**Background**

Schools and robotics clubs teach programming with small robot cars that follow a line on the floor. They want a line-following robot car as a kit. Pupils build it, race it and repair it themselves, year after year. The maker is a small teaching-kit workshop. It can keep about half a dozen small tools for this kit, and has no staff to assemble robots.

**Goals**

- 3,000 kits a year.
- Follow a black line 20 mm wide on white board, and still see it when it lies 25 mm off centre.
- Reach 0.7 m/s on a level straight.
- Run for 1 hour on 9 V from batteries sold in any shop, at an average of 2.5 W.
- Change the battery within 30 seconds, without tools.
- One touch stops the car, whatever the pupil's program does.
- Room to wire up three more sensors of three wires each, without soldering.

**Constraints**

- Controller: the Arduino Nano that the classes already use, 43.2 x 17.8 mm, with two rows of fifteen pins at 2.54 mm, 15.24 mm apart. It must unplug.
- The finished car fits a storage tray of 210 x 160 x 65 mm and weighs at most 220 g.
- Track boards meet with steps of up to 1 mm and ramps of up to 5 degrees.
- It survives a hand leaning on its middle with 20 N.
- Indoors, up to 40 °C.
- Pupils from twelve years assemble it with small screwdrivers. A teacher can solder up to six joints per kit.
- Parts that wear or break come off one at a time, with the same tools and without glue.

**Design reasoning**

**What the track asks of the drive**

At the 220 g limit the car weighs 2.16 N. I steer by the speed difference of two driven wheels and let the nose slide along. A steered front wheel would need a servo and a linkage, and couldn't turn on the spot when the line is lost.

With the battery and electronics over the axle, about four fifths of the weight lies on the driven wheels. I assume 0.3 for the drag of the nose supports and 0.03 for the tyres: 0.43 x 0.3 + 1.73 x 0.03 = 0.18 N. A 5 degree ramp adds 2.16 x sin 5° = 0.19 N. On a wheel of 17.35 mm radius that is 0.0016 N m per wheel on the level and 0.0032 N m on the ramp.

An N20 gearmotor at 30:1 gives 500 rpm at 6 V, about 0.006 N m steady and 0.025 N m at stall. At 15:1 the steady torque halves to 0.003 N m, which is short on the ramp. At 50:1 the free speed is 300 rpm, or 0.55 m/s, which is too slow. So it is 30:1, with the wheel straight on the 3 mm shaft. At stall the two wheels could push with 2 x 0.025 / 0.01735 = 2.9 N. The tyres slip at about 1 N (0.6 x 1.73), so only a wheel that is held fast stalls its motor.

The two motors lie end to end across the car, which comes to 142.6 mm wide over the tyres.

**Nine volts in a 220 g car**

Six AA cells weigh about 138 g and would take the car to about 270 g. Six AAA cells in a holder weigh about 85 g, which would still end at 223 g with brass standoffs. Aluminium ones save 6 of the brass ones' 9 g, so the carrier stands on those. A 6LR61 block weighs 47 g with its clip, and is in every shop. Its weakness is capacity: 0.55 Ah at light load. The program holds the duty to two thirds, so that the 6 V motors see about 5.7 V. Each motor takes 0.13 A running, so the battery gives 2 x 0.13 x 2/3 + 0.1 A for logic = 0.27 A, or 2.5 W.

The block lies flat over the axle, under the carrier board. On edge it would lift everything by 9.5 mm, leave under 1 mm to the tray's lid, and raise the heaviest piece. Blocks vary from 15.5 to 17.5 mm in thickness. Four 20 mm standoffs leave a gap of 2.5 to 4.5 mm above the block, and two die-cut pads of soft EPDM sponge fill it. Each pad is 5 mm deep at its seat, so it is squeezed by 10 to 50%. A stop behind the block and a ramped lip in front shut it in. A strap would also hold it, but it is one more loose thing for a pupil to lose. The battery slides out toward the nose with its clip on, and the leads have a loop that lets it come clear.

**How low the eyes hang**

The motors stand on the plate. With a 34 mm wheel and a 10 mm motor, the plate's top is at 17 - 5 = 12 mm and its underside at 9 mm. A 1.6 mm sensor board screwed right under the nose, with 4.65 mm reflective sensors below it, puts their faces 2.75 mm above the floor. No spacer is needed, and a 1 mm step passes.

Four sensors at 12.2 mm pitch suit a 20 mm line. While the line lies under the row, at least one is over it, and the middle two are when the car is centred. The outermost sits at 18.3 mm, so the line is seen up to 18.3 + 10 = 28.3 mm off centre.

The ramp decides the nose supports. One ball on the centre line would have to stand behind the sensor board, about 28 mm behind the sensors' front edge. At the foot of a 5 degree ramp only 0.3 mm of air would remain. Two 10 mm balls, 89 mm apart, stand beside the board and only 18 mm behind that edge, which leaves 2.75 - 18 x tan 5° = 1.2 mm. The price is a car on four points. The plate's neck twists a little to follow the floor; beyond that one ball lifts.

**A plate with a waist**

The plate is wide where the motors and balls are, 105 mm, and 45 mm at the neck. It is laser-cut from 3 mm cast acrylic: no tool to keep, and any hole costs only a line in the cutting file. Aluminium would short wires that pupils strip badly.

A hand with 20 N in the middle bends it over the 130.5 mm from axle to balls, with about 650 N mm. Two slots leave 37.8 mm of the neck there: 6 x 650 / (37.8 x 3²) = 11 MPa, against about 70 MPa at break. As a simple beam it sags about 3 mm. In 2 mm sheet it would sag nearly 11 mm and touch the floor. Spare holes and slots are left for pupils' additions.

**Pieces that a pupil presses together**

Brackets, hubs, caster cups and tyres are needed 6,000 times a year each. That suits four small moulds; the pad's steel-rule die makes the fifth tool. The first three grip a bought or laser-cut size that varies, so they have thin crush ribs in place of tight fits.

- The ABS bracket straddles the motor can. Its ears seat flat on the plate, and four ribs clamp the can's shoulders. Two M2 screws come from below into nuts in pockets.
- The ABS hub has a D bore with two ribs that push the shaft against its flat. A slit lets the bore spring.
- The natural rubber tyre is stretched on by 0.8 mm over a ridge on the rim. That brings its tread to about 34.7 mm.
- The polypropylene cup slides into a 12.3 mm hole, grips it with six ribs, and holds its acetal ball behind a thin lip.

**Wires and the order of work**

The carrier board, 80 x 50 mm, comes filled, and so does the sensor board. The Nano stands in two sockets with the motor bridge under it. Two strips of twelve screw terminals run along the edges. The main switch is a latching push button with a red 10 mm cap, which serves as the stop. It stands off the Nano's right end and ahead of the axle, so that a push can't tip the nose up. A 12 mm cap would catch the Nano's corner when that is unplugged. The sensor ribbon takes six poles and passes between the battery pads.

The balls and cups go on first, then motors and brackets, wheels, standoffs, sensor bar and ribbon. The carrier, its wires, the Nano and the battery follow. Only the four motor leads are soldered. For repair, four screws free the carrier, and two from below free a motor's bracket. A cup's stem stands 5 mm above the plate, where a thumb pushes it out.

**Against the brief**

- Line seen at 25 mm off centre: met in geometry, 28.3 mm. The sensors' contrast at 2.75 mm is to be tested.
- 0.7 m/s: about 0.80 m/s by calculation, on a fresh battery and with the assumed drag; to be tested. With the battery down to 7 V, two thirds duty gives the motors 4.4 V and the car only about 0.6 m/s: missed. The program must raise the duty as the battery falls, and how the Nano reads the battery's voltage is to be worked out.
- 1 hour at 2.5 W: the power comes to 2.5 W. 0.55 / 0.27 gives 2 hours on paper, but a block loses about half at this drain and averages about 7 V: 0.55 / 2 x 7 = 1.9 W h, so the hour is missed. Six AAA cells in a flat holder must replace it: 179 - 47 + 85 = 217 g. Lying crosswise, the cells pass between the left and right standoffs, but take 6 x 10.5 = 63 mm and stick out before and behind the 50 mm carrier; the leads' way round them is to be worked out and the hour tested.
- Battery change: no tools; the 30 seconds are to be tested, with six AAA cells to change in place of one block.
- One-touch stop: met. One push latches the cap down and cuts the motors' supply, whatever the program. The Nano's reset button alone would stop the car only while it is held. A second push on the cap gives the supply back, and a program that doesn't wait for the start button then drives off again. How well pupils hit the cap on a moving car is to be tested.
- Three more sensors: met, with 18 free poles. Four Nano pins are free, two of them for analogue signals only, and the carrier's copper leads each to the front strip, with 5 V and ground beside it. Reading the battery's voltage would take one of the analogue two and leave three.
- Nano unplugs: met, from two sockets of fifteen ways, with 0.9 mm between its corner and the stop cap.
- Tray: met, about 188 x 143 x 55 mm with the ribbon's loop, and about 57 mm high with an 8.5 mm socket over the programming pins.
- Mass: about 179 g with the block, and 217 g by calculation with the AAA cells, which leaves 3 g for the bridge and the other small parts not yet drawn; to be weighed.
- Steps and ramps: clearance met, with 1.75 and 1.2 mm of air under the sensors. How well the small balls climb a 1 mm step is to be tested.
- 20 N: met by calculation for the plate at 11 MPa, a bracket that holds down about 13 N, the two screws between gearbox and can, which share 6 x 14.8 / 5 = 18 N, and a ball with 5 N. To be tested for the gearmotor's output shaft: its 0.9 mm rear journal takes 6 x 5.8 / 5.6 = 6.2 N, 3 mm out, and bends with about 260 MPa.
- 40 °C: to be tested. With every size at its loosest and the ABS relaxed, I expect the hub to hold only about 2 N, against about 1 N of side force in a bend.
- Assembly by pupils: screwdrivers are enough, with fingers on the standoffs and on the two nuts under the sensor board; to be tested with twelve-year-olds.
- Solder joints: met, four, or six with the fuses on the motor cans.
- 3,000 kits a year: met for the tools to keep, with five; the hours for filling the boards are not costed.
- Parts off singly, with a screwdriver and without glue: missed for the battery pads, which are glued to the carrier, and for the switches and sensors soldered on the boards. The pads must be cut anew for the AAA holder and hook into slots in the carrier. A new motor would also need its two leads soldered, so spare motors come with the leads on, and with the fuse once its seat is settled. For the buyer to answer: may a filled board be swapped whole?

Other weak spots are mine too. The Nano's programming pins stand 3 mm higher than the stop cap and 6 mm beside it, where a hasty finger can meet them. A 2 x 3 socket pushed over them, its own leads clipped flush, must cover their points. The motor must be held while a wheel is pulled off. At two thirds duty a stalled motor draws about 0.38 A, under its fuse's 0.42 A trip point, so the fuse may not open. Its 0.38 x 5.7 = 2.2 W can heat the can until it burns a finger. A smaller fuse isn't enough: with the battery down to 7 V the motor draws only 0.38 x 7 / 9 = 0.3 A, which a fuse that holds 0.13 A at 40 °C may let pass. The fuse must move from the carrier onto the can, whose heat makes it trip sooner. The bracket leaves only 1 mm of the can bare, so a seat for the fuse has to be worked out; how hot the can gets before that, and whether the fuse still holds 0.13 A at 40 °C, are to be tested. And acrylic can crack in a fall from a table; drop tests must settle whether the plate changes to PETG.

The model below still lacks, before release:
- the motor bridge, MOSFET, diodes and main fuse under the Nano
- the cover on the Nano's programming pins
- the means for the Nano to read the battery's voltage
- the fuses on the motor cans
- the AAA cells, and the pads' new shape and slots

design.py (build123d, millimetres) builds the pieces and their assembly, and ends with product, the parts list, where each made piece names the folder of its shop programs. Its other words: bodies: what moves as one, the first standing still; joins: how the copies of a body hold; joints: a tree, each at 0 in the pose drawn; couples: gears, screws, belts and cables; rolls: how it runs on the floor; cables: drawn only; order: each copy with the way it comes from, and how far; show: about six seconds of the product at work; along: threaded on before the wire is fixed; yearly: how many are made in a year; spec: the ratings, loads, sizes and flows of such a product; drives: what moves each axis; tolerances: datums, sizes and fits that matter, by piece. Part 1 of 2:

FILE: design.py
"""Line-following robot kit: a laser-cut plate on two N20 gearmotors and two ball casters.

x runs from the nose to the tail with 0 at the axle, the robot's left is -y, the floor is z = 0.
"""
import math

from build123d import *


UP = (Align.CENTER, Align.CENTER, Align.MIN)
DOWN = (Align.CENTER, Align.CENTER, Align.MAX)
CUT = Mode.SUBTRACT
SIDES = (-1, 1)  # left, right
DRAFT = 1
GRID = 2.54  # pitch of pin headers
PIN = 0.64  # their square pin
BOARD_T = 1.6
TAIL = BOARD_T + 0.8  # leads are clipped 0.8 beyond the board
M2_HOLE, M3_HOLE = 2.2, 3.2


def row(count, pitch):
    """Evenly spaced places about 0."""
    return [(k - (count - 1) / 2) * pitch for k in range(count)]


def lean(height, degrees=DRAFT):
    """How far a drafted wall leans over its height."""
    return height * math.tan(math.radians(degrees))


def polar(radius, degrees):
    return radius * math.cos(math.radians(degrees)), radius * math.sin(math.radians(degrees))


# Wheels and heights
WHEEL_D, WHEEL_W = 34, 7
WHEEL_TURN = {-1: -117, 1: -35}
MOTOR_W, MOTOR_H = 12, 10  # N20 section
PLATE_L, PLATE_W, PLATE_T = 170, 105, 3
AXLE_Z = WHEEL_D / 2
DECK_Z = AXLE_Z - MOTOR_H / 2  # top of the plate
BELLY_Z = DECK_Z - PLATE_T

# Chassis plate
TAIL_X = 27.5
NOSE_X = TAIL_X - PLATE_L
EDGE_Y, NECK_Y, LOBE_X = PLATE_W / 2, 22.5, -118.5
LOBE_R, LOBE_SWEEP = 7, 19.5  # front corner of a lobe, and the slant of its front edge
LOBE_TIP_X = NOSE_X + LOBE_R - LOBE_R / math.tan(math.radians(45 - LOBE_SWEEP / 2))
SENSOR_X, SENSOR_SCREW_Y, LUG_R, NOTCH_DEPTH = -131.8, 12.3, 3.6, 2
LUG_ROOT_Y = EDGE_Y - (SENSOR_X - LOBE_TIP_X) / math.tan(math.radians(LOBE_SWEEP))
PLATE_CORNERS = [  # x, y, radius: the right half, from the tail to the nose
    (24, 31.5, 3), (TAIL_X, 34.5, 4), (TAIL_X, EDGE_Y, 7), (-28, EDGE_Y, 10), (-38.6, NECK_Y, 21), (LOBE_X, NECK_Y, 16),
    (LOBE_X, EDGE_Y, 6.5), (LOBE_TIP_X, EDGE_Y, LOBE_R), (SENSOR_X, LUG_ROOT_Y, 0), (SENSOR_X, SENSOR_SCREW_Y - LUG_R, 0),
    (SENSOR_X + NOTCH_DEPTH, SENSOR_SCREW_Y - LUG_R, 1)]
PLATE_SLOTS = [  # x, y, length, width, angle: each on both sides
    (-99.5, 11.4, 22.5, 3.6, 0), (-63.2, 11.4, 22.5, 3.6, 0), (-119, 7.8, 8.6, 3.4, 90), (-122.7, 38, 6.6, 3.2, 50), (-13.9, 10, 6, 3, 90),
    (-2.5, 18.5, 11, 5.5, 37)]
TAIL_SLOT_X, TAIL_SLOT = 12.5, (10, 6)  # on the centre line
PLATE_TWIN_HOLES = [(-132.3, 24.5, 3), (-137.2, 35.6, 2.2), (-25.5, 36.8, 3.4)]  # x, y, d: spare, on both sides
PLATE_ODD_HOLES = [(-31.5, -18, 4), (13.2, -19.3, 4), (-17, 32.5, 4), (21.7, -36.3, 3.4), (21.7, 46, 3.4)]  # spare
TIE_W, TIE_SLOTS, SPARE_BRACKET_Y = 2.8, [(32.3, 4.5), (42.6, 3.6)], 37.6  # beside the motors: cable tie slots (y, length) and spare holes
MOON_TIP_X, MOON_TIP_Y, MOON_TIP_W, MOON_BACK_X, MOON_W = -38, 13.6, 2.6, -47.3, 4.5

# Casters
CASTER_X, CASTER_Y = -130.5, 44.5
BALL_D = 10
CUP_HOLE, STEM_D, STEM_H, STEM_WALL = 12.3, 12.1, 8, 0.9  # the stem slides in its hole, so that it doesn't load the acrylic
CUP_RIBS, CUP_CRUSH = 6, 0.1  # crush ribs at the stem's foot grip the hole: 20 N to push home
CUP_RIB = dict(width=0.6, height=0.3, length=1, ramp=1.5)
FLANGE_D, FLANGE_H, SKIRT_D, SKIRT_H = 13.6, 1, 11.3, 5.7  # the skirt tapers to a thin lip: a thumb snaps the ball in with 30 N
BALL_PLAY, LIP_D, SEAT_ANGLE, SEAT_HOLE = 0.22, 9.82, 35, 4.6

# Gearmotor: z = 0 is the gearbox's front, the shaft points to +z
CAN_FRONT_Y = 53
GEARBOX_L, GEARBOX_PLATE, MIDDLE_PLATE_Z = 9, 0.8, -5.2
MOTOR_L, CAP_L, CAN_WALL, CAN_FACE = 15, 1.2, 0.45, 0.6
CAP_Z = -GEARBOX_L - MOTOR_L + CAP_L
SHAFT_D, SHAFT_FLAT, SHAFT_L = 3, 2.5, 9.3
POST_D, POSTS = 2.4, [(3.6, 3), (-3.6, -3)]
FACE_HOLES = [(x, 0) for x in row(2, 9)]  # M1.6, unused
TAG_X, TAG_L = 3.5, 1.8
MODULE, BACKLASH = 0.15, 0.03
STAGES = [(16, 31), (14, 33), (13, 35), (14, 34)]  # pinion and wheel teeth, 29.9:1
PIN_ANGLE, GEAR_PIN_D, RUNNING = -33, 0.9, 0.04
PIN_A = polar(MODULE * sum(STAGES[0]) / 2, PIN_ANGLE)
PIN_B = polar(MODULE * sum(STAGES[2]) / 2, PIN_ANGLE + 180)
ROTOR_SHAFT_D, ROTOR_D, STACK_Z, STACK_L, COMMUTATOR_D = 1, 8, -19, 7, 2
BUSH_D, BUSH_L = 2.8, 1.2
BUSH_Z = (-GEARBOX_L - CAN_FACE, CAP_Z - CAP_L - 0.8)
GEARBOX_Y = CAN_FRONT_Y + GEARBOX_L
WHEEL_Y = GEARBOX_Y + SHAFT_L - WHEEL_W / 2

# Motor bracket: z = 0 under the ears, +y toward the wheel
BRACKET_X, BRACKET_Y = 9.25, 48.2  # its screws
SADDLE_W, SADDLE_L, SADDLE_ROOF, SADDLE_RIB, SADDLE_END_DRAFT = 14.7, 12.8, 1.2, 2, 2.5
SADDLE_PLAY, SADDLE_SIDE_PLAY, NUT_PLAY = 0.05, 0.15, 0.15  # over the can, beside it, and round a nut
# The ears seat flat on the plate. Four slim crush ribs, drawn as moulded, then clamp the shoulders of any N20 can (11.8 to 12.2 across),
# and hold about 45 N along the shaft. They lean from the upright by less than their half angle, so that the core draws
SADDLE_CRUSH, GRIP_ANGLE, GRIP_LEAN, GRIP_W, GRIP_H = 0.3, 50, 28, 0.7, 0.6
EAR_W, EAR_H = 8, 3.5
M2_NUT_AF, M2_NUT_H, M3_NUT_AF, M3_NUT_H = 4, 1.6, 5.5, 2.4

# Hub and tyre: z = 0 in the middle
HUB_D, WINDOW_D, BOSS_D, SPOKE_W, SPOKES = 27.2, 21.2, 8.6, 3.2, 3
WINDOW_OUTER_R, WINDOW_INNER_R, WINDOW_BLEND = 2.2, 1.2, 0.4
BORE_PLAY = 0.06
RIB_CRUSH, RIB_ANGLES = 0.1, (-140, -40)  # two crush ribs push any N20 shaft (2.95 to 3) against its flat: 25 N on or off
HUB_RIB = dict(width=0.5, height=0.25, length=1.2, ramp=0.6)  # each way from the middle
SLIT_W = 1  # wide enough for a blade of mould steel
RIDGE_W, RIDGE_H = 2, 0.7  # keeps the tyre on
TYRE_STRETCH = 0.8  # the tyre is drawn as moulded; stretched on the hub, its tread grows by 0.7
CROWN, TREAD_RIBS, TREAD_GROOVE = 0.8, 68, 0.8

# Carrier: places are x, y and angle from the board's middle
CARRIER_X, CARRIER_W, CARRIER_L, CARRIER_R = -3.5, 50, 80, 12.5
STANDOFF_L, STANDOFF_AF = 20, 4.7
STANDOFFS = [(x, y) for x in row(2, 38.8) for y in row(2, 63.2)]
CARRIER_Z = DECK_Z + STANDOFF_L
STRIP = dict(poles=12, pitch=3.5, depth=7, height=8.9, top=3.9, blocks=4)
MOTOR_TERMINAL = dict(STRIP, poles=2, blocks=1)
BATTERY_TERMINAL = dict(poles=2, pitch=5, depth=7.6, height=10.2, top=4.8, probes=True)
CLAMP_Z, CAGE_TOP, CLAMP_SCREW = 2.4, 5, 1.6  # in a terminal: height of the clamped pin, top of the cage, thread
STRIPS = [(-19.2, 0, -90), (19.2, 0, 90)]  # front, rear
MOTOR_TERMINALS = [(12.6, 32, 180), (-12.6, 32, 180)]  # left motor, right motor
BATTERY_TERMINAL_AT = (0, 31.7, 180)
NANO_AT, NANO_W, NANO_L, NANO_ROWS, NANO_WAYS = (0, -0.7, 0), 17.8, 43.2, 15.24, 15
SOCKET_H, BAR_H = 8.5, 2.5
SOCKETS = [(x, NANO_AT[1], 90) for x in row(2, NANO_ROWS)]
BUTTONS = [(-11.4, -31.3, 0), (11.4, -31.3, 0)]  # start, save
BUTTON_W, BUTTON_BODY_H, BUTTON_H, BUTTON_D, BUTTON_TRAVEL = 6, 3.5, 5, 3.5, 0.25
MODE_AT, MODE_W, MODE_L, MODE_H = (-3.6, -31.1, 0), 9.1, 9.7, 6
RECEIVER_AT = (4.4, -26.9, 0)
STOP_AT, STOP_W, STOP_BODY_H, STOP_STEM_D, STOP_TRAVEL = (-13, 25.2, 0), 5.8, 7, 3.2, 2
STOP_CAP_D, STOP_CAP_H, STOP_H = 10, 6, 18  # a 12 mm cap would catch the Nano's corner; pushed down, it clears the terminals
BULK_CAPS, BULK_CAP = [(-19.3, 24.4, 0), (19.3, 24.4, 180)], dict(d=6.3, height=7.8, pitch=2.5)
SMALL_CAPS, SMALL_CAP = [(-2.8, -17.4, 90), (2.8, -17.4, 90)], dict(d=5, height=9, pitch=2)
POWER_LED_AT, STATUS_LED_AT = (-19.3, -24.4, 0), (19.3, -24.4, 0)
MOTOR_LEDS = [(7.05, 33.6, 90), (-7.05, 33.6, 90)]

# Leads of the parts that stand on the boards: hole, and places from the part's origin
LEADS = {
    "strip": (1.2, [(x, 0) for x in row(STRIP["poles"], STRIP["pitch"])]),
    "motor terminal": (1.2, [(x, 0) for x in row(2, MOTOR_TERMINAL["pitch"])]),
    "battery terminal": (1.2, [(x, 0) for x in row(2, BATTERY_TERMINAL["pitch"])]),
    "socket": (1, [(x, 0) for x in row(NANO_WAYS, GRID)]),
    "button": (1, [(x, y) for x in row(2, 4.5) for y in row(2, 6.5)]),
    "mode": (0.8, [(x, y) for y in row(2, 3 * GRID) for x in row(3, GRID)]),
    "receiver": (0.9, [(x, 0) for x in row(3, GRID)]),
    "stop": (0.8, [(x, y) for y in row(2, 4.5) for x in row(3, 2)]),
    "bulk cap": (0.8, [(x, 0) for x in row(2, BULK_CAP["pitch"])]),
    "small cap": (0.8, [(x, 0) for x in row(2, SMALL_CAP["pitch"])]),
    "led": (0.9, [(x, 0) for x in row(2, GRID)]),
    "header": (1, [(x, 0) for x in row(6, GRID)]),
    "sensor": (0.8, [(x, y) for x in row(2, GRID) for y in row(2, 2.1)]),
}
CARRIER_PARTS = {
    "strip": STRIPS, "motor terminal": MOTOR_TERMINALS, "battery terminal": [BATTERY_TERMINAL_AT], "socket": SOCKETS, "button": BUTTONS,
    "mode": [MODE_AT], "receiver": [RECEIVER_AT], "stop": [STOP_AT], "bulk cap": BULK_CAPS, "small cap": SMALL_CAPS,
    "led": [POWER_LED_AT, STATUS_LED_AT, *MOTOR_LEDS]}

# Sensor bar: places from the middle between its two screws
BAR_FRONT, BAR_WAIST, BAR_BACK, BAR_HALF, BAR_R = -21.4, -7, 4, 30.3, 7
SENSOR_PITCH, SENSOR_ROW_X = 12.2, -13.8
SENSOR_SIZE = (6.1, 4.4, 4.65)  # QRD1114
SENSORS = [(SENSOR_ROW_X, y, 0) for y in row(4, SENSOR_PITCH)]
SENSOR_LEDS = [(-4.2, y, 90) for y in row(4, SENSOR_PITCH)]
BAR_LED_AT, HEADER_AT = (-4.2, 0, 90), (0, 0, 90)
BAR_PARTS = {"sensor": SENSORS, "led": [*SENSOR_LEDS, BAR_LED_AT], "header": [HEADER_AT]}

# Battery (6LR61) and jumper ribbon
BATTERY_W, BATTERY_D, BATTERY_CASE, BATTERY_H = 26.5, 17, 46.2, 48.5
BATTERY_BASE, BATTERY_LIP = 0.6, 0.3
SNAP_PITCH, SNAP_STUD, SNAP_SOCKET, SNAP_BARB, SNAP_H = 12.7, 5.8, 8.6, 0.35, BATTERY_H - BATTERY_CASE  # IEC 60086 snaps
PLUS_X, MINUS_X = row(2, SNAP_PITCH)
CLIP_SIZE, CLIP_BACK, CLIP_LEAD = (26, 13, 5.5), 0.6, 1.2
# Two pads of soft EPDM sponge (20 kPa at 25%) under the carrier, drawn free. Any block of IEC 60086 (15.5 to 17.5 thick) squeezes
# their seats by 10 to 50% and is pressed on the plate with 5 to 25 N, between a stop behind it and a lip in front
PAD_T, PAD_PITCH, PAD_R, PAD_X = 10, 24, 0.5, BATTERY_W / 2 + 0.25
PAD_SEAT, PAD_LIP, PAD_STOP = 5, 8.5, 11  # depths under the carrier
PAD_CORNERS = [(-PAD_X - 11, 0), (-PAD_X - 11, -2.5), (-PAD_X - 2, -PAD_LIP), (-PAD_X, -PAD_LIP), (-PAD_X, -PAD_SEAT),  # ramp and lip
               (PAD_X, -PAD_SEAT), (PAD_X, -PAD_STOP), (PAD_X + 4, -PAD_STOP), (PAD_X + 8, 0)]  # stop
JUMPER_W, JUMPER_L, JUMPER_BORE, CONTACT_L = 2.5, 12, 1.6, 9.5
RIBBON_WIRE, RIBBON_PITCH, LEAD_WIRE = 1.2, 1.27, 1.4
RIBBON = {"#8a5236": 0, "#d8233a": 1, "#f2762a": 2, "#f0e02c": 3, "#12a880": 6, "#1f62d0": 9}  # colour of a wire: its pole in the rear strip


def place(x, y, angle=0):
    return Location((x, y, 0), (0, 0, angle))


def rounded_outline(corners):
    """A shape that is symmetric about x, from the corners (x, y, radius) of its +y half."""
    corners = corners + [(x, -y, r) for x, y, r in reversed(corners)]
    with BuildSketch() as outline:
        Polygon(*[corner[:2] for corner in corners], align=None)
        for x, y, r in corners:
            if r:
                fillet(outline.vertices().sort_by_distance((x, y, 0))[0], r)
    return outline.sketch


# ---------------------------------------------------------------- made pieces

def crush_rib(crest, way, width, height, length, ramp):
    """A V along z that runs out in a ramp. Its crest lies at x = crest, and its root further along x (way = 1) or back (-1)."""
    root = crest + way * height
    with BuildPart() as rib:
        with BuildSketch():
            Polygon(*[(crest, 0), (root, -width / 2), (root, width / 2)][::way], align=None)
        extrude(amount=length + ramp)
        with BuildSketch(Plane.XZ):
            Polygon(*[(crest, 0), (root, 0), (root, length + ramp), (crest, length)][::way], align=None)
        extrude(amount=width, both=True, mode=Mode.INTERSECT)
    return rib.part


def make_chassis():
    outline = rounded_outline(PLATE_CORNERS)
    with BuildPart() as chassis:
        with BuildSketch() as plan:
            add(outline)
            with Locations(*[(SENSOR_X, s * SENSOR_SCREW_Y) for s in SIDES]):
                Circle(LUG_R)
                Circle(M3_HOLE / 2, mode=CUT)
            for s in SIDES:
                fillet(plan.vertices().sort_by_distance((SENSOR_X, s * (SENSOR_SCREW_Y + LUG_R), 0))[0], 1.5)
            with Locations(*[(CARRIER_X + x, y) for x, y in STANDOFFS]):
                Circle(M3_HOLE / 2, mode=CUT)
            for s in SIDES:
                with Locations((CASTER_X, s * CASTER_Y)):
                    Circle(CUP_HOLE / 2, mode=CUT)
                for x, y, length, width, angle in PLATE_SLOTS:
                    with Locations((x, s * y)):
                        SlotOverall(length, width, rotation=s * angle, mode=CUT)
                for x, y, d in PLATE_TWIN_HOLES:
                    with Locations((x, s * y)):
                        Circle(d / 2, mode=CUT)
                with Locations((-BRACKET_X, 0), (BRACKET_X, 0)):
                    with Locations((0, s * BRACKET_Y)):
                        Circle(M2_HOLE / 2, mode=CUT)
                    with Locations((0, s * SPARE_BRACKET_Y)):
                        Circle(M3_HOLE / 2, mode=CUT)
                    for y, length in TIE_SLOTS:
                        with Locations((0, s * y)):
                            RectangleRounded(TIE_W, length, 0.5, mode=CUT)
            for x, y, d in PLATE_ODD_HOLES:
                with Locations((x, y)):
                    Circle(d / 2, mode=CUT)
            with Locations((TAIL_SLOT_X, 0)):
                SlotOverall(*TAIL_SLOT, mode=CUT)
        extrude(amount=PLATE_T)
        with BuildSketch() as crescent:
            with BuildLine():
                back = ThreePointArc((MOON_TIP_X, -MOON_TIP_Y), (MOON_BACK_X, 0), (MOON_TIP_X, MOON_TIP_Y))
                inner_x, inner_y = MOON_TIP_X + 1, MOON_TIP_Y - MOON_TIP_W
                hollow = ThreePointArc((inner_x, -inner_y), (MOON_BACK_X + MOON_W, 0), (inner_x, inner_y))
                Line(back @ 0, hollow @ 0)
                Line(back @ 1, hollow @ 1)
            make_face()
            fillet(crescent.vertices(), 1)
        extrude(amount=PLATE_T, mode=CUT)
    return chassis.part


def saddle_body():
    """The bracket's saddle before it is hollowed; its outer end bears on the gearbox."""
    with BuildPart() as saddle:
        for z in (0, MOTOR_H + SADDLE_PLAY + SADDLE_ROOF):
            with BuildSketch(Plane.XY.offset(z)):
                with Locations((0, CAN_FRONT_Y - BRACKET_Y - SADDLE_L / 2)):
                    Rectangle(SADDLE_W - 2 * lean(z), SADDLE_L - 2 * lean(z, SADDLE_END_DRAFT))
        loft()
        fillet(saddle.edges().group_by(Axis.Z)[-1].filter_by(Axis.Y), 0.8)
        ends = saddle.faces().sort_by(Axis.Y)
        fillet([edge for edge in ends[0].edges() + ends[-1].edges() if edge.center().Z > 0.1], 0.3)
    return saddle.part


def saddle_room():
    """The room for the N20 can: two cradles at the ends, each with two crush ribs, and cored out between them."""
    roof, axis, half = MOTOR_H + SADDLE_PLAY, MOTOR_H / 2, MOTOR_W / 2 + SADDLE_SIDE_PLAY
    crest_x, crest_z = polar(MOTOR_W / 2 - SADDLE_CRUSH, GRIP_ANGLE)
    with BuildPart() as room:
        with BuildSketch(Plane.XZ):
            with Locations((0, axis)):
                Circle(half)
            Rectangle(2 * MOTOR_W, roof, align=(Align.CENTER, Align.MIN), mode=Mode.INTERSECT)
            Polygon((-half - lean(axis + 0.1), 0), (half + lean(axis + 0.1), 0), (half, axis + 0.1), (-half, axis + 0.1), align=None)
            with Locations(*[place(s * crest_x, axis + crest_z, -s * GRIP_LEAN) for s in SIDES]):
                Polygon((0, 0), (GRIP_W / 2, GRIP_H), (-GRIP_W / 2, GRIP_H), align=None, mode=CUT)
        extrude(amount=SADDLE_L, both=True)
        with BuildSketch():
            with Locations((0, CAN_FRONT_Y - BRACKET_Y - SADDLE_L / 2)):
                Rectangle(2 * (half + lean(axis + 0.1)), SADDLE_L - 2 * SADDLE_RIB)
        extrude(amount=roof, taper=DRAFT)
    return room.part


def make_bracket():
    saddle, room = saddle_body(), saddle_room()
    with BuildPart() as bracket:
        with BuildSketch():
            SlotCenterToCenter(2 * BRACKET_X, EAR_W)
        extrude(amount=EAR_H, taper=DRAFT)
        fillet(bracket.edges().group_by(Axis.Z)[-1], 0.4)
        add(saddle)
        add(room, mode=CUT)
        with BuildSketch(Plane.XY.offset(EAR_H)) as pockets:  # for ISO 4032 M2 nuts; they run on up the saddle's walls
            with GridLocations(2 * BRACKET_X, 0, 2, 1):
                RegularPolygon((M2_NUT_AF + NUT_PLAY) / 2, 6, major_radius=False, rotation=30)
        extrude(amount=MOTOR_H, taper=-DRAFT / 2, mode=CUT)
        extrude(pockets.sketch, amount=-M2_NUT_H, mode=CUT)
        with GridLocations(2 * BRACKET_X, 0, 2, 1):
            Cylinder(M2_HOLE / 2 + 0.1, EAR_H, align=UP, mode=CUT)
    return bracket.part


def d_section(play=0):
    """The N20's 3 mm shaft, 2.5 over the flat, which faces +y."""
    with BuildSketch() as section:
        Circle((SHAFT_D + play) / 2)
        with Locations((0, SHAFT_FLAT - SHAFT_D / 2)):
            Rectangle(SHAFT_D, SHAFT_D, align=(Align.CENTER, Align.MIN), mode=CUT)
    return section.sketch


def make_hub():
    rim, half, bore, rib = HUB_D / 2, WHEEL_W / 2, d_section(BORE_PLAY), crush_rib(SHAFT_D / 2 - RIB_CRUSH, 1, **HUB_RIB)
    with BuildPart() as hub:
        with BuildSketch(Plane.XZ):
            Polygon((0, 0), (rim + RIDGE_H, 0), (rim + RIDGE_H - 0.1, RIDGE_W / 2 - 0.3), (rim, RIDGE_W / 2),
                    (rim - lean(half), half - 0.3), (rim - 0.4, half), (0, half), align=None)
        revolve(axis=Axis.Z)
        with BuildSketch() as windows:
            Circle(WINDOW_D / 2)
            Circle(BOSS_D / 2, mode=CUT)
            with PolarLocations(WINDOW_D / 4, SPOKES, start_angle=90):
                Rectangle(WINDOW_D / 2 + 1, SPOKE_W, mode=CUT)
            corners = windows.vertices()
            fillet([v for v in corners if abs(math.hypot(v.X, v.Y) - WINDOW_D / 2) < 0.01 and abs(v.Y) > 0.01], WINDOW_OUTER_R)
            fillet([v for v in windows.vertices() if abs(math.hypot(v.X, v.Y) - BOSS_D / 2) < 0.01 and abs(v.Y) > 0.01], WINDOW_INNER_R)
        extrude(amount=half, taper=-DRAFT, mode=CUT)
        fillet(hub.faces().sort_by(Axis.Z)[-1].inner_wires().edges(), WINDOW_BLEND)
        extrude(bore, amount=half, mode=CUT)
        chamfer(hub.faces().sort_by(Axis.Z)[-1].inner_wires().sort_by(SortBy.LENGTH)[0].edges(), 0.3)
        with BuildSketch(Plane.XZ):  # the slit from the bore into a window, opposite the flat
            Polygon((-SLIT_W / 2, 0), (SLIT_W / 2, 0), (SLIT_W / 2 + lean(half), half), (-SLIT_W / 2 - lean(half), half), align=None)
        extrude(amount=BOSS_D / 2 + 1, mode=CUT)
        for angle in RIB_ANGLES:
            with Locations(place(0, 0, angle)):
                add(rib)
        mirror(about=Plane.XY)
    return hub.part


def make_tyre():
    seat, tread, half = (HUB_D - TYRE_STRETCH) / 2, WHEEL_D / 2, WHEEL_W / 2
    crown_r = (half ** 2 + CROWN ** 2) / (2 * CROWN)
    with BuildPart() as groove:
        with BuildSketch():
            with Locations((tread + 0.05, 0)):
                Circle(TREAD_GROOVE / 2)
        revolve(axis=Axis((tread - crown_r, 0, 0), (0, 1, 0)), revolution_arc=60)
    one_groove = groove.part.rotate(Axis((tread - crown_r, 0, 0), (0, 1, 0)), -30)
    with BuildPart() as tyre:
        with BuildSketch(Plane.XZ):
            with BuildLine():
                crown = ThreePointArc((tread - CROWN, -half), (tread, 0), (tread - CROWN, half))
                channel = HUB_D / 2 + RIDGE_H
                Polyline(crown @ 1, (seat + 0.3, half), (seat, half - 0.3), (seat, RIDGE_W / 2 + 0.2), (channel, RIDGE_W / 2 - 0.3),
                         (channel, 0.3 - RIDGE_W / 2), (seat, -RIDGE_W / 2 - 0.2), (seat, 0.3 - half), (seat + 0.3, -half), crown @ 0)
            make_face()
        revolve(axis=Axis.Z)
        with PolarLocations(0, TREAD_RIBS, start_angle=180 / TREAD_RIBS):
            add(one_groove, mode=CUT)
    return tyre.part


def cup_pocket():
    """Corners of the ball's pocket, from the lip's mouth up to the hole in the seat."""
    centre, wall = BALL_D / 2 - BELLY_Z, (BALL_D + BALL_PLAY) / 2
    apex = centre + BALL_D / 2 / math.cos(math.radians(SEAT_ANGLE))
    return [(LIP_D / 2 + 0.15, -SKIRT_H), (LIP_D / 2, 0.15 - SKIRT_H), (wall, centre - 0.5), (wall - 0.03, apex - lean(wall - 0.03, SEAT_ANGLE)),
            (SEAT_HOLE / 2, apex - lean(SEAT_HOLE / 2, SEAT_ANGLE))]


def make_cup():
    stem, rib = STEM_D / 2, crush_rib(CUP_HOLE / 2 + CUP_CRUSH, -1, **CUP_RIB)
    top = stem - lean(STEM_H, DRAFT / 2)
    with BuildPart() as cup:
        with BuildSketch(Plane.XZ):
            Polygon((SKIRT_D / 2, -SKIRT_H), (FLANGE_D / 2 + lean(FLANGE_H), -FLANGE_H), (FLANGE_D / 2, 0), (stem, 0),
                    (top, STEM_H - 0.5), (top - 0.3, STEM_H), (top - STEM_WALL, STEM_H), (top - STEM_WALL - lean(STEM_H, DRAFT / 2), 0.5),
                    (SEAT_HOLE / 2, 1.5), *reversed(cup_pocket()), align=None)
        revolve(axis=Axis.Z)
        with PolarLocations(0, CUP_RIBS):
            add(rib)
    return cup.part


def make_pad():
    """x runs from the battery's middle to the tail; the edge at y = 0 is glued under the carrier."""
    with BuildPart() as pad:
        with BuildSketch() as outline:
            Polygon(*PAD_CORNERS, align=None)
            fillet(outline.vertices(), PAD_R)
        extrude(amount=PAD_T)
    return pad.part


def lead_holes(parts):
    """The plated holes of the parts that stand on a board."""
    with BuildSketch() as holes:
        for kind, places in parts.items():
            hole, leads = LEADS[kind]
            with Locations(*[place(*at) for at in places]):
                with Locations(*leads):
                    Circle(hole / 2)
    return holes.sketch


def make_carrier():
    holes = lead_holes(CARRIER_PARTS)
    with BuildPart() as carrier:
        with BuildSketch():
            RectangleRounded(CARRIER_W, CARRIER_L, CARRIER_R)
            with Locations(*STANDOFFS):
                Circle(M3_HOLE / 2, mode=CUT)
            add(holes, mode=CUT)
        extrude(amount=BOARD_T)
    return carrier.part


def make_sensor_board():
    holes = lead_holes(BAR_PARTS)
    outline = rounded_outline([(BAR_BACK, 15, 3), (BAR_WAIST - 0.5, 26, 2), (BAR_WAIST - 2.5, BAR_HALF, 5), (BAR_FRONT, BAR_HALF, BAR_R)])
    with BuildPart() as board:
        with BuildSketch():
            add(outline)
            with Locations(*[(0, s * SENSOR_SCREW_Y) for s in SIDES]):
                Circle(M3_HOLE / 2, mode=CUT)
            add(holes, mode=CUT)
        extrude(amount=BOARD_T)
    return board.part


# ---------------------------------------------------------------- the N20 gearmotor, bought as one unit

def gear_outline(teeth, toward, gap=False):
    """Involute teeth of 20 degrees, with a tooth (or a gap) pointing along the angle toward."""
    pitch = MODULE * teeth / 2
    base, root, tip = pitch * math.cos(math.radians(20)), pitch - 1.25 * MODULE, pitch + MODULE
    involute = lambda r: math.tan(a := math.acos(min(base / r, 1))) - a
    half = lambda r: math.degrees((math.pi * MODULE - BACKLASH) / (4 * pitch) + involute(pitch) - involute(r))
    edges = []
    for k in range(teeth):
        middle = toward + 360 / teeth * (k + gap / 2)
        rise, fall = ([polar(r, middle + s * half(r)) for r in (root, pitch, tip)] for s in SIDES)
        edges += [Edge.make_three_point_arc(*rise), Edge.make_line(rise[2], fall[2]), Edge.make_three_point_arc(*reversed(fall)),
                  Edge.make_line(fall[0], polar(root, middle + 360 / teeth - half(root)))]
    return Face(Wire(edges))


def can_section(less=0):
    with BuildSketch() as section:
        Circle(MOTOR_W / 2 - less)
        Rectangle(MOTOR_W + 1, MOTOR_H - 2 * less, mode=Mode.INTERSECT)
    return section.sketch


def make_gearbox_frame():
    with BuildPart() as frame:
        with BuildSketch(*[Plane.XY.offset(z) for z in (0, MIDDLE_PLATE_Z, GEARBOX_PLATE - GEARBOX_L)]):
            RectangleRounded(MOTOR_W, MOTOR_H, 0.9)
        extrude(amount=-GEARBOX_PLATE)
        with Locations((1.4, -0.4, MIDDLE_PLATE_Z)):  # the first gear's pinion passes the middle plate here
            Box(MOTOR_W, MOTOR_H, GEARBOX_PLATE, align=(Align.MIN, Align.MAX, Align.MAX), mode=CUT)
        with Locations(*POSTS):
            Cylinder(POST_D / 2, GEARBOX_L, align=DOWN)
        Cylinder(3.9 / 2, 0.6, align=UP)  # output bush
        Cylinder((SHAFT_D + RUNNING) / 2, 2 * GEARBOX_PLATE, mode=CUT)
        Cylinder((GEAR_PIN_D + RUNNING) / 2, GEARBOX_L, align=DOWN, mode=CUT)
        with Locations((0, 0, -GEARBOX_L)):
            Cylinder(2, GEARBOX_PLATE, align=UP, mode=CUT)
            with GridLocations(0, MOTOR_H, 1, 2):
                Cylinder(0.45, GEARBOX_PLATE, align=UP, mode=CUT)  # notches in the rear plate
            with Locations(*FACE_HOLES):
                Cone(0.8, 1.3, GEARBOX_PLATE, align=UP, mode=CUT)
        with Locations(*FACE_HOLES):
            Cylinder(0.8, GEARBOX_PLATE, align=DOWN, mode=CUT)
        with Locations(PIN_A, PIN_B):
            Cylinder(GEAR_PIN_D / 2, GEARBOX_L, align=DOWN, mode=CUT)
    return frame.part


def make_gearbox_pins():
    """The two fixed gear pins, and the two sunk screws that hold the frame on the can."""
    with BuildPart() as pins:
        with Locations(PIN_A):
            Cylinder(GEAR_PIN_D / 2, GEARBOX_L, align=DOWN)
        with Locations(PIN_B):
            Cylinder(GEAR_PIN_D / 2, GEARBOX_PLATE - MIDDLE_PLATE_Z, align=DOWN)
        with Locations(*[(x, y, -GEARBOX_L) for x, y in FACE_HOLES]):
            Cone(0.8, 1.3, GEARBOX_PLATE, align=UP)
            Cylinder(0.8, 1, align=DOWN)
    return pins.part


def compound_gear(stage, toward, ends, wheel_z, pinion_top):
    """The wheel of one stage with the pinion of the next, on a sleeve; toward is where both their mates lie."""
    wheel, pinion = gear_outline(STAGES[stage][1], toward[0], gap=True), gear_outline(STAGES[stage + 1][0], toward[1])
    with BuildPart() as gear:
        with Locations((0, 0, ends[0])):
            Cylinder(0.7, ends[1] - ends[0], align=UP)
        extrude(Pos(0, 0, wheel_z) * wheel, amount=0.8, dir=(0, 0, 1))
        extrude(Pos(0, 0, wheel_z) * pinion, amount=pinion_top - wheel_z, dir=(0, 0, 1))
        Cylinder((GEAR_PIN_D + RUNNING) / 2, GEARBOX_L, align=DOWN, mode=CUT)
    return gear.part


def make_first_gear():
    return compound_gear(0, (PIN_ANGLE + 180, PIN_ANGLE + 180), (-8.15, -0.85), -7.9, -4)


def make_second_gear():
    return compound_gear(1, (PIN_ANGLE, PIN_ANGLE + 180), (-5.15, -2.65), -5, -2.9)


def make_third_gear():
    return compound_gear(2, (PIN_ANGLE, PIN_ANGLE), (-5.15, -0.85), -3.9, -1)


def make_output_shaft():
    teeth, flatted = gear_outline(STAGES[3][1], PIN_ANGLE + 180, gap=True), d_section()
    with BuildPart() as shaft:
        extrude(Pos(0, 0, -2.6) * teeth, amount=1.5, dir=(0, 0, 1))
        with Locations((0, 0, -2.6)):
            Cylinder(2, 1.75, align=UP)  # thrust collar
            Cylinder(SHAFT_D / 2, 2.6 + SHAFT_L - WHEEL_W, align=UP)  # the hub stops where the flat ends
            Cylinder(GEAR_PIN_D / 2, 3.3, align=DOWN)  # carries the second gear, and runs in the middle plate
        extrude(flatted, amount=SHAFT_L)
        chamfer(shaft.edges().group_by(Axis.Z)[-1], 0.2)
    return shaft.part


def make_motor_can():
    outside, inside, length = can_section(), can_section(CAN_WALL), MOTOR_L - CAP_L
    with BuildPart() as can:
        extrude(Pos(0, 0, CAP_Z) * outside, amount=length)
        extrude(Pos(0, 0, CAP_Z) * inside, amount=length - CAN_FACE, mode=CUT)
        with Locations((0, 0, -GEARBOX_L)):
            Cylinder(2, CAN_FACE, align=UP)  # spigot in the gearbox's rear plate
            Cylinder(BUSH_D / 2, BUSH_L, mode=CUT)
            with Locations(*FACE_HOLES):
                Cylinder(0.8, CAN_FACE, align=DOWN, mode=CUT)
    return can.part


def make_motor_magnets():
    with BuildPart() as magnets:
        with BuildSketch(Plane.XY.offset(STACK_Z - 1)):
            Circle(MOTOR_W / 2 - CAN_WALL)
            Circle(ROTOR_D / 2 + 0.25, mode=CUT)
            Rectangle(MOTOR_W, 6.2, mode=Mode.INTERSECT)
        extrude(amount=STACK_L + 2)
    return magnets.part


def make_motor_cap():
    outside, inside = can_section(), can_section(CAN_WALL)
    with BuildPart() as cap:
        extrude(Pos(0, 0, CAP_Z) * outside, amount=-CAP_L)
        extrude(Pos(0, 0, CAP_Z) * inside, amount=0.3)
        with Locations((0, 0, CAP_Z - CAP_L)):
            Cylinder(2.5, 1.2, align=DOWN)
        with Locations((0, 0, BUSH_Z[1])):
            Cylinder(BUSH_D / 2, BUSH_L, align=UP, mode=CUT)
        with Locations((0, 0, CAP_Z)):
            Cylinder(0.7, 6, mode=CUT)
            with GridLocations(2 * TAG_X, 0, 2, 1):
                Box(0.3, 1.5, 6, mode=CUT)
    return cap.part


def make_motor_bushes():
    with BuildPart() as bushes:
        with BuildSketch(*[Plane.XY.offset(z) for z in BUSH_Z]):
            Circle(BUSH_D / 2)
            Circle((ROTOR_SHAFT_D + RUNNING) / 2, mode=CUT)
        extrude(amount=BUSH_L)
    return bushes.part


def make_motor_brush():
    """A solder tag with the leaf that wipes the commutator."""
    with BuildPart() as brush:
        with BuildSketch(Plane.YZ.offset(TAG_X - 0.15)):
            with Locations((0, CAP_Z - CAP_L - TAG_L)):
                RectangleRounded(1.5, TAG_L + CAP_L + 1.6, 0.4, align=(Align.CENTER, Align.MIN))
                with Locations((0, 0.75)):
                    Circle(0.35, mode=CUT)
        extrude(amount=0.3)
        with BuildSketch(Plane.XY.offset(CAP_Z + 0.5)):
            touch = COMMUTATOR_D / 2
            Polygon((TAG_X, 0.3), (TAG_X, touch + 0.15), (-0.8, touch + 0.15), (-0.8, touch), (TAG_X - 0.15, touch), (TAG_X - 0.15, 0.3), align=None)
        extrude(amount=0.7)
    return brush.part


def make_rotor():
    pinion = gear_outline(STAGES[0][0], PIN_ANGLE)
    with BuildPart() as rotor:
        with BuildSketch(Plane.XY.offset(STACK_Z)):  # three poles
            Circle(ROTOR_D / 2)
            Circle(ROTOR_D / 2 - 0.6, mode=CUT)
            with PolarLocations(ROTOR_D / 2, 3, start_angle=60):
                Rectangle(2, 1.2, mode=CUT)
            with PolarLocations(1.8, 3):
                Rectangle(3.6, 1.2)
            Circle(1.1)
        extrude(amount=STACK_L)
        with Locations((0, 0, BUSH_Z[1])):
            Cylinder(ROTOR_SHAFT_D / 2, -6.8 - BUSH_Z[1], align=UP)
        with Locations((0, 0, BUSH_Z[0] - 0.05)):
            Cylinder(1, 0.5, align=DOWN)  # thrust washer
        extrude(Pos(0, 0, -8.3) * pinion, amount=1.4, dir=(0, 0, 1))
    return rotor.part


def make_winding():
    with BuildPart() as coil:
        with BuildSketch(Plane.YZ.offset(1.4)):
            with Locations((0, STACK_Z + STACK_L / 2)):
                RectangleRounded(3.2, STACK_L + 2, 1.2)
                Rectangle(1.2, STACK_L, mode=CUT)
        extrude(amount=1.55)
    with BuildPart() as winding:
        with PolarLocations(0, 3):
            add(coil.part)
        with BuildSketch(Plane.XY.offset(CAP_Z + 0.35)):
            Circle(COMMUTATOR_D / 2)
            Circle(ROTOR_SHAFT_D / 2, mode=CUT)
        extrude(amount=STACK_Z - 1 - CAP_Z - 0.35)
        with BuildSketch(Plane.XY.offset(STACK_Z - 1.3)):  # risers, where the coils' ends are soldered
            with PolarLocations(1.4, 3):
                Rectangle(1.4, 0.5)
        extrude(amount=0.5)
    return winding.part


# ---------------------------------------------------------------- other bought parts

def pan_screw(d, length, head_d, head_h):
    """ISO 7045."""
    with BuildPart() as screw:
        with BuildSketch(Plane.XZ):
            with BuildLine():
                stem = Polyline((0, head_h), (0, -length), (0.38 * d, -length), (d / 2, 0.12 * d - length), (d / 2, 0),
                                (head_d / 2, 0), (head_d / 2, 0.45 * head_h))
                dome = ThreePointArc(stem @ 1, (0.42 * head_d, 0.78 * head_h), (0.27 * head_d, head_h))
                Line(dome @ 1, stem @ 0)
            make_face()
        revolve(axis=Axis.Z)
        with BuildSketch(Plane.XZ):  # cross recess
            Polygon((-0.15 * d, 0.3 * head_h), (0.15 * d, 0.3 * head_h), (d / 2, head_h), (-d / 2, head_h), align=None)
        wing = extrude(amount=0.11 * d, both=True, mode=Mode.PRIVATE)
        with PolarLocations(0, 2, angular_range=180):
            add(wing, mode=CUT)
    return screw.part


def hexagon(d, across_flats, length):
    """A nut (ISO 4032) or a standoff, tapped through; flats face x."""
    with BuildPart() as part:
        Cylinder(0.59 * across_flats, length, align=UP)
        chamfer(part.edges().filter_by(GeomType.CIRCLE), 0.08 * across_flats)
        with BuildSketch():
            RegularPolygon(across_flats / 2, 6, major_radius=False, rotation=30)
            Circle(d / 2, mode=CUT)
        extrude(amount=length, mode=Mode.INTERSECT)
    return part.part


def make_ball():
    with BuildPart() as ball:
        Sphere(BALL_D / 2)
    return ball.part


def make_battery_base():
    with BuildPart() as base:
        with BuildSketch(Plane.XY.offset(BATTERY_LIP)):
            RectangleRounded(BATTERY_W - 1.2, BATTERY_D - 1.2, 1.6)
        extrude(amount=BATTERY_BASE)
    return base.part


def plus_pole():
    """The battery's stud; z = 0 on the case."""
    with BuildPart() as stud:
        Cone(SNAP_STUD / 2 - SNAP_BARB, SNAP_STUD / 2, SNAP_H, align=UP)
    return stud.part


def minus_pole():
    """The battery's six-sided socket."""
    with BuildPart() as socket:
        with BuildSketch():
            RegularPolygon(SNAP_SOCKET / 2, 6)
        extrude(amount=SNAP_H)
        with Locations((0, 0, SNAP_H)):
            Cone(SNAP_STUD / 2, SNAP_STUD / 2 - SNAP_BARB, SNAP_H - 0.3, align=DOWN, mode=CUT)
    return socket.part


def make_battery():
    """The case's edge is rolled over the plastic base."""
    base, poles = make_battery_base(), {PLUS_X: plus_pole(), MINUS_X: minus_pole()}
    with BuildPart() as battery:
        with BuildSketch():
            RectangleRounded(BATTERY_W, BATTERY_D, 2.2)
        extrude(amount=BATTERY_CASE)
        chamfer(battery.edges().filter_by(Plane.XY), 0.3)
        with BuildSketch():
            RectangleRounded(BATTERY_W - 2.4, BATTERY_D - 2.4, 1)
        extrude(amount=BATTERY_LIP, mode=CUT)
        add(base, mode=CUT)
        for x, pole in poles.items():
            with Locations((x, 0, BATTERY_CASE)):
                add(pole)
    return battery.part


def clip_contact(pole):
    """The clip's snap that grips one pole of the battery."""
    with BuildPart() as contact:
        with Locations((0, 0, SNAP_H + CLIP_BACK)):
            Cylinder(SNAP_SOCKET / 2 - 0.7, SNAP_H + CLIP_BACK - 0.3, align=DOWN)
        add(pole, mode=CUT)
    return contact.part


def make_battery_clip():
    with BuildPart() as clip:
        with BuildSketch():
            RectangleRounded(*CLIP_SIZE[:2], 4)
        extrude(amount=CLIP_SIZE[2])
        fillet(clip.edges().group_by(Axis.Z)[-1], 1.2)
        with GridLocations(SNAP_PITCH, 0, 2, 1):
            Cylinder(SNAP_SOCKET / 2 - 0.7, SNAP_H + CLIP_BACK, align=UP, mode=CUT)
            Cylinder(SNAP_SOCKET / 2 + 0.1, SNAP_H, align=UP, mode=CUT)
        with Locations((PLUS_X, 0, SNAP_H + CLIP_BACK)):  # the leads' way, out at the rear end
            Box(CLIP_SIZE[0], 2 * CLIP_LEAD + LEAD_WIRE + 0.2, LEAD_WIRE + 0.1, align=(Align.MIN, Align.CENTER, Align.MIN), mode=CUT)
        with Locations((CLIP_SIZE[0] / 2, 0, SNAP_H + CLIP_BACK)):
            Box(4, CLIP_SIZE[1], CLIP_SIZE[2], align=UP, mode=CUT)
    return clip.part


def terminal_housing(poles, pitch, depth, height, top, blocks=1, probes=False):
    """A screw terminal along x, of blocks that dovetail together; the wires come in from -y."""
    length, shoulder = poles * pitch, 0.48 * height
    with BuildSketch() as section:
        Polygon((-depth / 2, 0), (depth / 2, 0), (depth / 2, shoulder), (top / 2, height), (-top / 2, height), (-depth / 2, 0.6 * height), align=None)
    seam = section.sketch - offset(section.sketch, -0.15)
    with BuildPart() as housing:
        extrude(Plane.YZ * section.sketch, amount=length / 2, both=True)
        for x in row(blocks - 1, length / blocks):
            extrude(Plane.YZ.offset(x) * seam, amount=0.06, both=True, mode=CUT)
        for side, mode in zip(SIDES, (Mode.ADD, CUT)):  # the dovetail's tongue and groove
            with Locations((side * length / 2, depth / 2 - 0.9)):
                Box(0.6, 0.8, shoulder, align=UP, mode=mode)
        with GridLocations(pitch, 0, poles, 1):
            with Locations((0, -1, 0.8)):
                Box(0.66 * pitch, depth - 1, 4.2, align=UP, mode=CUT)
            with Locations((0, -depth / 2)):
                Box(0.66 * pitch, 2.6, 0.8, align=UP, mode=CUT)  # the mouth is open down to the board
            with Locations((0, 0, 4)):
                Cylinder(0.39 * pitch, height, align=UP, mode=CUT)
            Cylinder(0.5, 2, mode=CUT)
            if probes:
                with Locations((0, top / 2 + 0.5, 0.7 * height)):
                    Cylinder(0.4, height, align=UP, mode=CUT)  # for a test probe
        if probes:
            with Locations((0, 0, height)):
                Box(0.4, top - 1, 1, align=DOWN, mode=CUT)
    return housing.part


def terminal_clamp(pitch, depth, height, **_):
    """One pole's cage with its solder pin."""
    with BuildPart() as clamp:
        with Locations((0, 0, 0.8)):
            Box(0.66 * pitch, depth - 3, CAGE_TOP - 0.8, align=UP)
            Cylinder(0.5, 0.8 + TAIL, align=DOWN)
        with Locations((0, 0, CLAMP_Z - PIN / 2)):
            Box(0.66 * pitch - 0.6, depth, 1.8, align=UP, mode=CUT)
            Cylinder(CLAMP_SCREW / 2, height, align=UP, mode=CUT)
    return clamp.part


def terminal_screw(pitch, height, **_):
    """A slotted screw, run down to where it grips a 0.64 pin or a lead's strands."""
    with BuildPart() as screw:
        with Locations((0, 0, CLAMP_Z + PIN / 2)):
            Cylinder(CLAMP_SCREW / 2, 3, align=UP)
        with Locations((0, 0, CAGE_TOP + 0.5)):
            Cylinder(0.36 * pitch, height - CAGE_TOP - 1.7, align=UP)
        with Locations((0, 0, height - 1.2)):
            Box(0.8 * pitch, 0.5, 1.2, rotation=(0, 0, 30), mode=CUT)
    return screw.part


def make_socket():
    """A fifteen-way socket for 0.64 square pins at 2.54."""
    with BuildPart() as socket:
        Box(NANO_WAYS * GRID + 0.4, GRID, SOCKET_H, align=UP)
        with Locations(*LEADS["socket"][1]):
            Box(PIN, 0.4, TAIL, align=DOWN)
            with Locations((0, 0, SOCKET_H)):
                Box(PIN - 0.02, PIN - 0.02, 6.5, align=DOWN, mode=CUT)
    return socket.part


# Arduino Nano: z = 0 under its board, the USB socket at -y
NANO_PINS = [(x, y) for x in row(2, NANO_ROWS) for y in row(NANO_WAYS, GRID)]
ICSP_Y, MCU_AT, RESET_Y, USB_Y, USB_SIZE = 19, (0, -6.3, 45), 4.2, -18.3, (7.6, 9.2, 3.9)
ICSP_PINS = [(x, ICSP_Y + y) for x in row(3, GRID) for y in row(2, GRID)]
NANO_TOP = Plane.XY.offset(BOARD_T)


def usb_section(less=0):
    """The mini-USB shell across its mouth, narrower below; y = 0 on the Nano."""
    half, height = USB_SIZE[0] / 2 - less, USB_SIZE[2] - less
    return rounded_outline([(less, half - 0.5, 0.3), (1.4, half - 0.5, 0), (2, half, 0), (height, half, 0.4)]).rotate(Axis.Z, 90)


def make_nano_board():
    with BuildPart() as board:
        with BuildSketch():
            Rectangle(NANO_W, NANO_L)
            with GridLocations(NANO_ROWS, 16 * GRID - 0.2, 2, 2):
                Circle(0.8, mode=CUT)
            with Locations(*NANO_PINS, *ICSP_PINS):
                Rectangle(PIN, PIN, mode=CUT)
        extrude(amount=BOARD_T)
    return board.part


def make_nano_chips():
    insert = Plane.XZ.offset(-USB_Y - USB_SIZE[1] / 2) * Pos(0, BOARD_T) * usb_section(0.3)
    with BuildPart() as chips:
        with BuildSketch():  # header bars
            with GridLocations(NANO_ROWS, 0, 2, 1):
                Rectangle(GRID, NANO_WAYS * GRID)
            with Locations(*NANO_PINS):
                Rectangle(PIN, PIN, mode=CUT)
        extrude(amount=-BAR_H)
        with BuildSketch(NANO_TOP):
            with Locations(*[(x, ICSP_Y) for x in row(3, GRID)]):
                RectangleRounded(GRID + 0.1, 2 * GRID, 0.5)
            with Locations(*ICSP_PINS):
                Rectangle(PIN, PIN, mode=CUT)
        extrude(amount=BAR_H)
        with BuildSketch(NANO_TOP):
            with Locations(place(*MCU_AT)):
                Rectangle(7, 7)  # ATmega328P
        extrude(amount=1.1, taper=8)
        extrude(insert, amount=3, dir=(0, -1, 0))  # the USB socket's insert and tongue
        with Locations((0, USB_Y + USB_SIZE[1] / 2, BOARD_T + 1.7)):
            Box(5.4, USB_SIZE[1] - 1, 1.2, align=(Align.CENTER, Align.MAX, Align.MIN))
        with Locations(*[(x, 8.6, BOARD_T) for x in row(4, 2.1)]):
            Box(0.8, 1.6, 0.45, align=UP)  # the lamps' resistors
        with Locations((0, -6, 0)):
            Box(3.9, 9.9, 1.5, align=DOWN)  # USB bridge
        with Locations((0, 11, 0)):
            Box(6.5, 3.5, 1.6, align=DOWN)  # 5 V regulator
    return chips.part

def make_nano_metal():
    width, length, height = USB_SIZE
    shell = Plane.XZ.offset(-USB_Y) * Pos(0, BOARD_T) * (usb_section() - usb_section(0.3))
    with BuildPart() as metal:
        extrude(shell, amount=length / 2, both=True)  # mini-USB shell
        with Locations((0, USB_Y, BOARD_T)):
            with GridLocations(width + 0.6, 5.4, 2, 2):
                Box(2.4, 1.8, 0.3, align=UP)
        with BuildSketch(Plane.XY.offset(BOARD_T + height)):  # its spring tongues
            with Locations((0, USB_Y - 1)):
                with GridLocations(2.3, 0, 2, 1):
                    Rectangle(0.4, 4.4)
                with GridLocations(5.4, 0, 2, 1):
                    Rectangle(0.4, 4.4)
                with Locations((0, 2), (-1.9, -2), (1.9, -2)):
                    Rectangle(2, 0.4)
                with Locations((0, 4.2)):
                    Rectangle(4.2, 0.7)
        extrude(amount=-0.3, mode=CUT)
        with BuildSketch(NANO_TOP):  # the controller's leads
            with Locations(place(*MCU_AT)):
                with PolarLocations(4, 4):
                    with GridLocations(0, 0.8, 1, 8):
                        Rectangle(1, 0.35)
        extrude(amount=0.5)
        with Locations((0, RESET_Y, BOARD_T)):
            Box(6, 3.6, 1.7, align=UP)
            Box(7.8, 0.8, 0.3, align=UP)
        with Locations(Location((-4.3, -0.8, BOARD_T), (0, 0, 45))):
            Box(3.2, 1.3, 0.9, align=UP)  # resonator
        with Locations(*[(x, y, BOARD_T) for x, y in NANO_PINS]):
            Cone(0.85, 0.3, 1.1, align=UP)
            Box(PIN, PIN, BOARD_T + BAR_H + 6, align=DOWN)
        with Locations(*ICSP_PINS):
            Box(PIN, PIN, BOARD_T + BAR_H + 6, align=UP)
    return metal.part


def make_nano_lamps():
    """Four chip LEDs and the reset button's plunger."""
    with BuildPart() as lamps:
        with Locations(*[(x, 12, BOARD_T) for x in row(4, 2.1)]):
            Box(1.1, 2, 0.8, align=UP)
        with Locations((0, RESET_Y, BOARD_T + 1.7)):
            Box(2.8, 1.4, 0.8, align=UP)
    return lamps.part


def make_button_body():
    with BuildPart() as body:
        with BuildSketch():
            RectangleRounded(BUTTON_W, BUTTON_W, 0.3)
        extrude(amount=BUTTON_BODY_H - 0.3)
        with GridLocations(4.2, 4.2, 2, 2):
            Cylinder(0.55, BUTTON_BODY_H + 0.5, align=UP)  # staked studs
        with Locations((0, 0, 1.5)):
            Cylinder(BUTTON_D / 2 + 0.3, BUTTON_BODY_H, align=UP, mode=CUT)
    return body.part


def make_button_frame():
    with BuildPart() as frame:
        with BuildSketch(Plane.XY.offset(BUTTON_BODY_H)):
            RectangleRounded(BUTTON_W, BUTTON_W, 0.3)
            Circle(BUTTON_D / 2 + 0.05, mode=CUT)
            with GridLocations(4.2, 4.2, 2, 2):
                Circle(0.55, mode=CUT)
        extrude(amount=-0.3)
        with Locations(*[(x, y, -TAIL) for x, y in LEADS["button"][1]]):
            Box(0.7, 0.5, TAIL + 1.8, align=UP)
    return frame.part


def make_button_plunger():
    with BuildPart() as plunger:
        with Locations((0, 0, 1.5 + BUTTON_TRAVEL)):
            Cylinder(BUTTON_D / 2 + 0.25, BUTTON_BODY_H - 1.8 - BUTTON_TRAVEL, align=UP)
            Cylinder(BUTTON_D / 2, BUTTON_H - 1.5 - BUTTON_TRAVEL, align=UP)
        fillet(plunger.edges().group_by(Axis.Z)[-1], 0.3)
    return plunger.part


def make_mode_switch():
    with BuildPart() as switch:
        Box(MODE_W, MODE_L, MODE_H, align=UP)
        with Locations(*[(x, 0, MODE_H) for x in row(3, GRID)]):
            Box(1.5, 3.8, 1.2, align=DOWN, mode=CUT)
        with Locations(*LEADS["mode"][1]):
            Box(0.6, 0.3, TAIL, align=DOWN)
    return switch.part


def make_mode_sliders():
    with BuildPart() as sliders:
        with Locations(*[(x, -0.9, MODE_H - 1.2) for x in row(3, GRID)]):
            Box(1.5, 1.6, 2, align=UP)
    return sliders.part


def make_receiver():
    """A 38 kHz infrared receiver on its back; the origin is its middle lead."""
    with BuildPart() as receiver:
        with Locations((0, -4.9, 0)):
            Box(6, 7, 3.4, align=UP)
            chamfer(receiver.edges().group_by(Axis.Z)[-1], 0.3)
        with Locations((0, -5.3, 3.2)):
            Sphere(2.2, arc_size1=0, align=UP)
        with Locations(*[(x, y, 1.4) for x, y in LEADS["receiver"][1]]):
            Box(0.5, 0.4, 1.4 + TAIL, align=DOWN)
            Box(0.5, 1.6, 0.4, align=(Align.CENTER, Align.MAX, Align.MAX))
    return receiver.part


def make_stop_body():
    with BuildPart() as body:
        Box(STOP_W, STOP_W, STOP_BODY_H, align=UP)
        with Locations((0, 0, 1)):
            Cylinder(STOP_STEM_D / 2 + 0.5, STOP_BODY_H - 1.8, align=UP, mode=CUT)
            Cylinder(STOP_STEM_D / 2 + 0.05, STOP_BODY_H, align=UP, mode=CUT)
        with Locations(*LEADS["stop"][1]):
            Box(0.5, 0.3, TAIL, align=DOWN)
    return body.part


def make_stop_cap():
    """The cap with its stem, drawn up: the car may run."""
    with BuildPart() as cap:
        with Locations((0, 0, 1 + STOP_TRAVEL)):
            Cylinder(STOP_STEM_D / 2 + 0.45, STOP_BODY_H - 1.8 - STOP_TRAVEL, align=UP)
            Cylinder(STOP_STEM_D / 2, STOP_H - 2 - STOP_TRAVEL, align=UP)
        with Locations((0, 0, STOP_H)):
            Cylinder(STOP_CAP_D / 2, STOP_CAP_H, align=DOWN)
        fillet(cap.edges().group_by(Axis.Z)[-1], 1)
    return cap.part


def capacitor_sleeve(d, height, pitch):
    with BuildPart() as sleeve:
        Cylinder(d / 2, height, align=UP)
        fillet(sleeve.edges().filter_by(GeomType.CIRCLE), 0.5)
        with Locations((0, 0, 1.6)):
            Torus(d / 2 + 0.25, 0.5, mode=CUT)  # the can is crimped on its bung
        Cylinder(d / 2 - 1, height, align=UP, mode=CUT)
    return sleeve.part


def capacitor_can(d, height, pitch):
    with BuildPart() as can:
        Cylinder(d / 2 - 1, height - 0.1, align=UP)
        with GridLocations(pitch, 0, 2, 1):
            Cylinder(0.25, TAIL, align=DOWN)
    return can.part


def make_led():
    with BuildPart() as led:
        Cylinder(1.5, 5.2, align=UP)
        fillet(led.edges().group_by(Axis.Z)[-1], 1.45)
        Cylinder(1.9, 1, align=UP)
        with Locations(*LEADS["led"][1]):
            Box(0.5, 0.5, TAIL, align=DOWN)
    return led.part


def make_sensor():
    """An infrared emitter and a phototransistor side by side in one case, looking along +z. A dot marks pin 1, the collector."""
    with BuildPart() as sensor:
        Box(*SENSOR_SIZE, align=UP)
        with Locations((0, 0, SENSOR_SIZE[2])):
            with GridLocations(0, 2.1, 1, 2):
                Box(4.2, 1.5, 0.3, align=DOWN, mode=CUT)
            with Locations((-2.6, -1.6)):
                Cylinder(0.25, 0.2, align=DOWN, mode=CUT)
        with Locations(*LEADS["sensor"][1]):
            Box(0.45, 0.45, TAIL, align=DOWN)
    return sensor.part


def make_header_bar():
    with BuildPart() as bar:
        with BuildSketch():
            Rectangle(6 * GRID, GRID)
            with Locations(*LEADS["header"][1]):
                Rectangle(PIN, PIN, mode=CUT)
        extrude(amount=BAR_H)
    return bar.part


def make_header_pin():
    with BuildPart() as pin:
        with Locations((0, 0, -TAIL)):
            Box(PIN, PIN, TAIL + BAR_H + 6, align=UP)
    return pin.part


def make_jumper_housing():
    """One way of a 2.54 jumper lead: the mouth at z = 0, the latch toward +x."""
    with BuildPart() as housing:
        Box(JUMPER_W, JUMPER_W, JUMPER_L, align=UP)
        Box(PIN + 0.3, PIN + 0.3, JUMPER_L, align=UP, mode=CUT)
        with Locations((0, 0, 1)):
            Box(JUMPER_BORE, JUMPER_BORE, JUMPER_L, align=UP, mode=CUT)
        with Locations((JUMPER_W / 2, 0, 3)):
            Box(1, JUMPER_BORE, 2, align=UP, mode=CUT)
            with GridLocations(0, JUMPER_BORE - 0.2, 1, 2):
                Box(1, 0.2, 6.5, align=UP, mode=CUT)
    return housing.part


def jumper_contact(male):
    with BuildPart() as contact:
        with Locations((0, 0, 1)):
            Box(JUMPER_BORE, JUMPER_BORE, CONTACT_L - 1, align=UP)
            if male:
                Box(PIN, PIN, 6, align=DOWN)
            else:
                Box(PIN - 0.02, PIN - 0.02, 5.5, align=UP, mode=CUT)
    return contact.part


# ---------------------------------------------------------------- where things stand

ON_CARRIER = Pos(CARRIER_X, 0, CARRIER_Z + BOARD_T)
ON_BAR = Pos(SENSOR_X, 0, BELLY_Z)
ON_NANO = ON_CARRIER * place(*NANO_AT) * Pos(0, 0, SOCKET_H + BAR_H)
ON_BATTERY = Location((CARRIER_X, -BATTERY_CASE / 2, DECK_Z + BATTERY_D / 2), (-90, 0, 0))
ON_CASE = ON_BATTERY * Pos(0, 0, BATTERY_CASE)
FLIP = Rot(180, 0, 0)
SIDE_TURN = {-1: Rot(0, 0, 0), 1: Rot(0, 0, 180)}
MOTORS = {s: SIDE_TURN[s] * Location((0, -GEARBOX_Y, AXLE_Z), (90, 0, 0)) for s in SIDES}
GEAR_AXES = [(0, 0), PIN_A, (0, 0), PIN_B, (0, 0)]  # rotor, three gears, output
BRACKET_SCREWS = [(x, s * BRACKET_Y) for s in SIDES for x in row(2, 2 * BRACKET_X)]
JUMPER_SOCKETS = [ON_BAR * Pos(0, y, BAR_H) for y in row(6, GRID)]
JUMPER_PLUGS = [ON_CARRIER * Location((STRIPS[1][0] + STRIP["depth"] / 2, LEADS["strip"][1][pole][0], CLAMP_Z), (0, 90, 180)) for pole in RIBBON.values()]


def in_train(side, k):
    """Where member k of a motor's gear train stands, turned in step with its wheel."""
    turn = WHEEL_TURN[side] * math.prod(-wheel / pinion for pinion, wheel in STAGES[k:])
    return MOTORS[side] * place(*GEAR_AXES[k], turn % 360)


def on_carrier(places, part):
    return [ON_CARRIER * place(*at) * part for at in places]


def on_poles(places, block, part):
    return [ON_CARRIER * place(*at) * Pos(x, 0) * part for at in places for x in row(block["poles"], block["pitch"])]
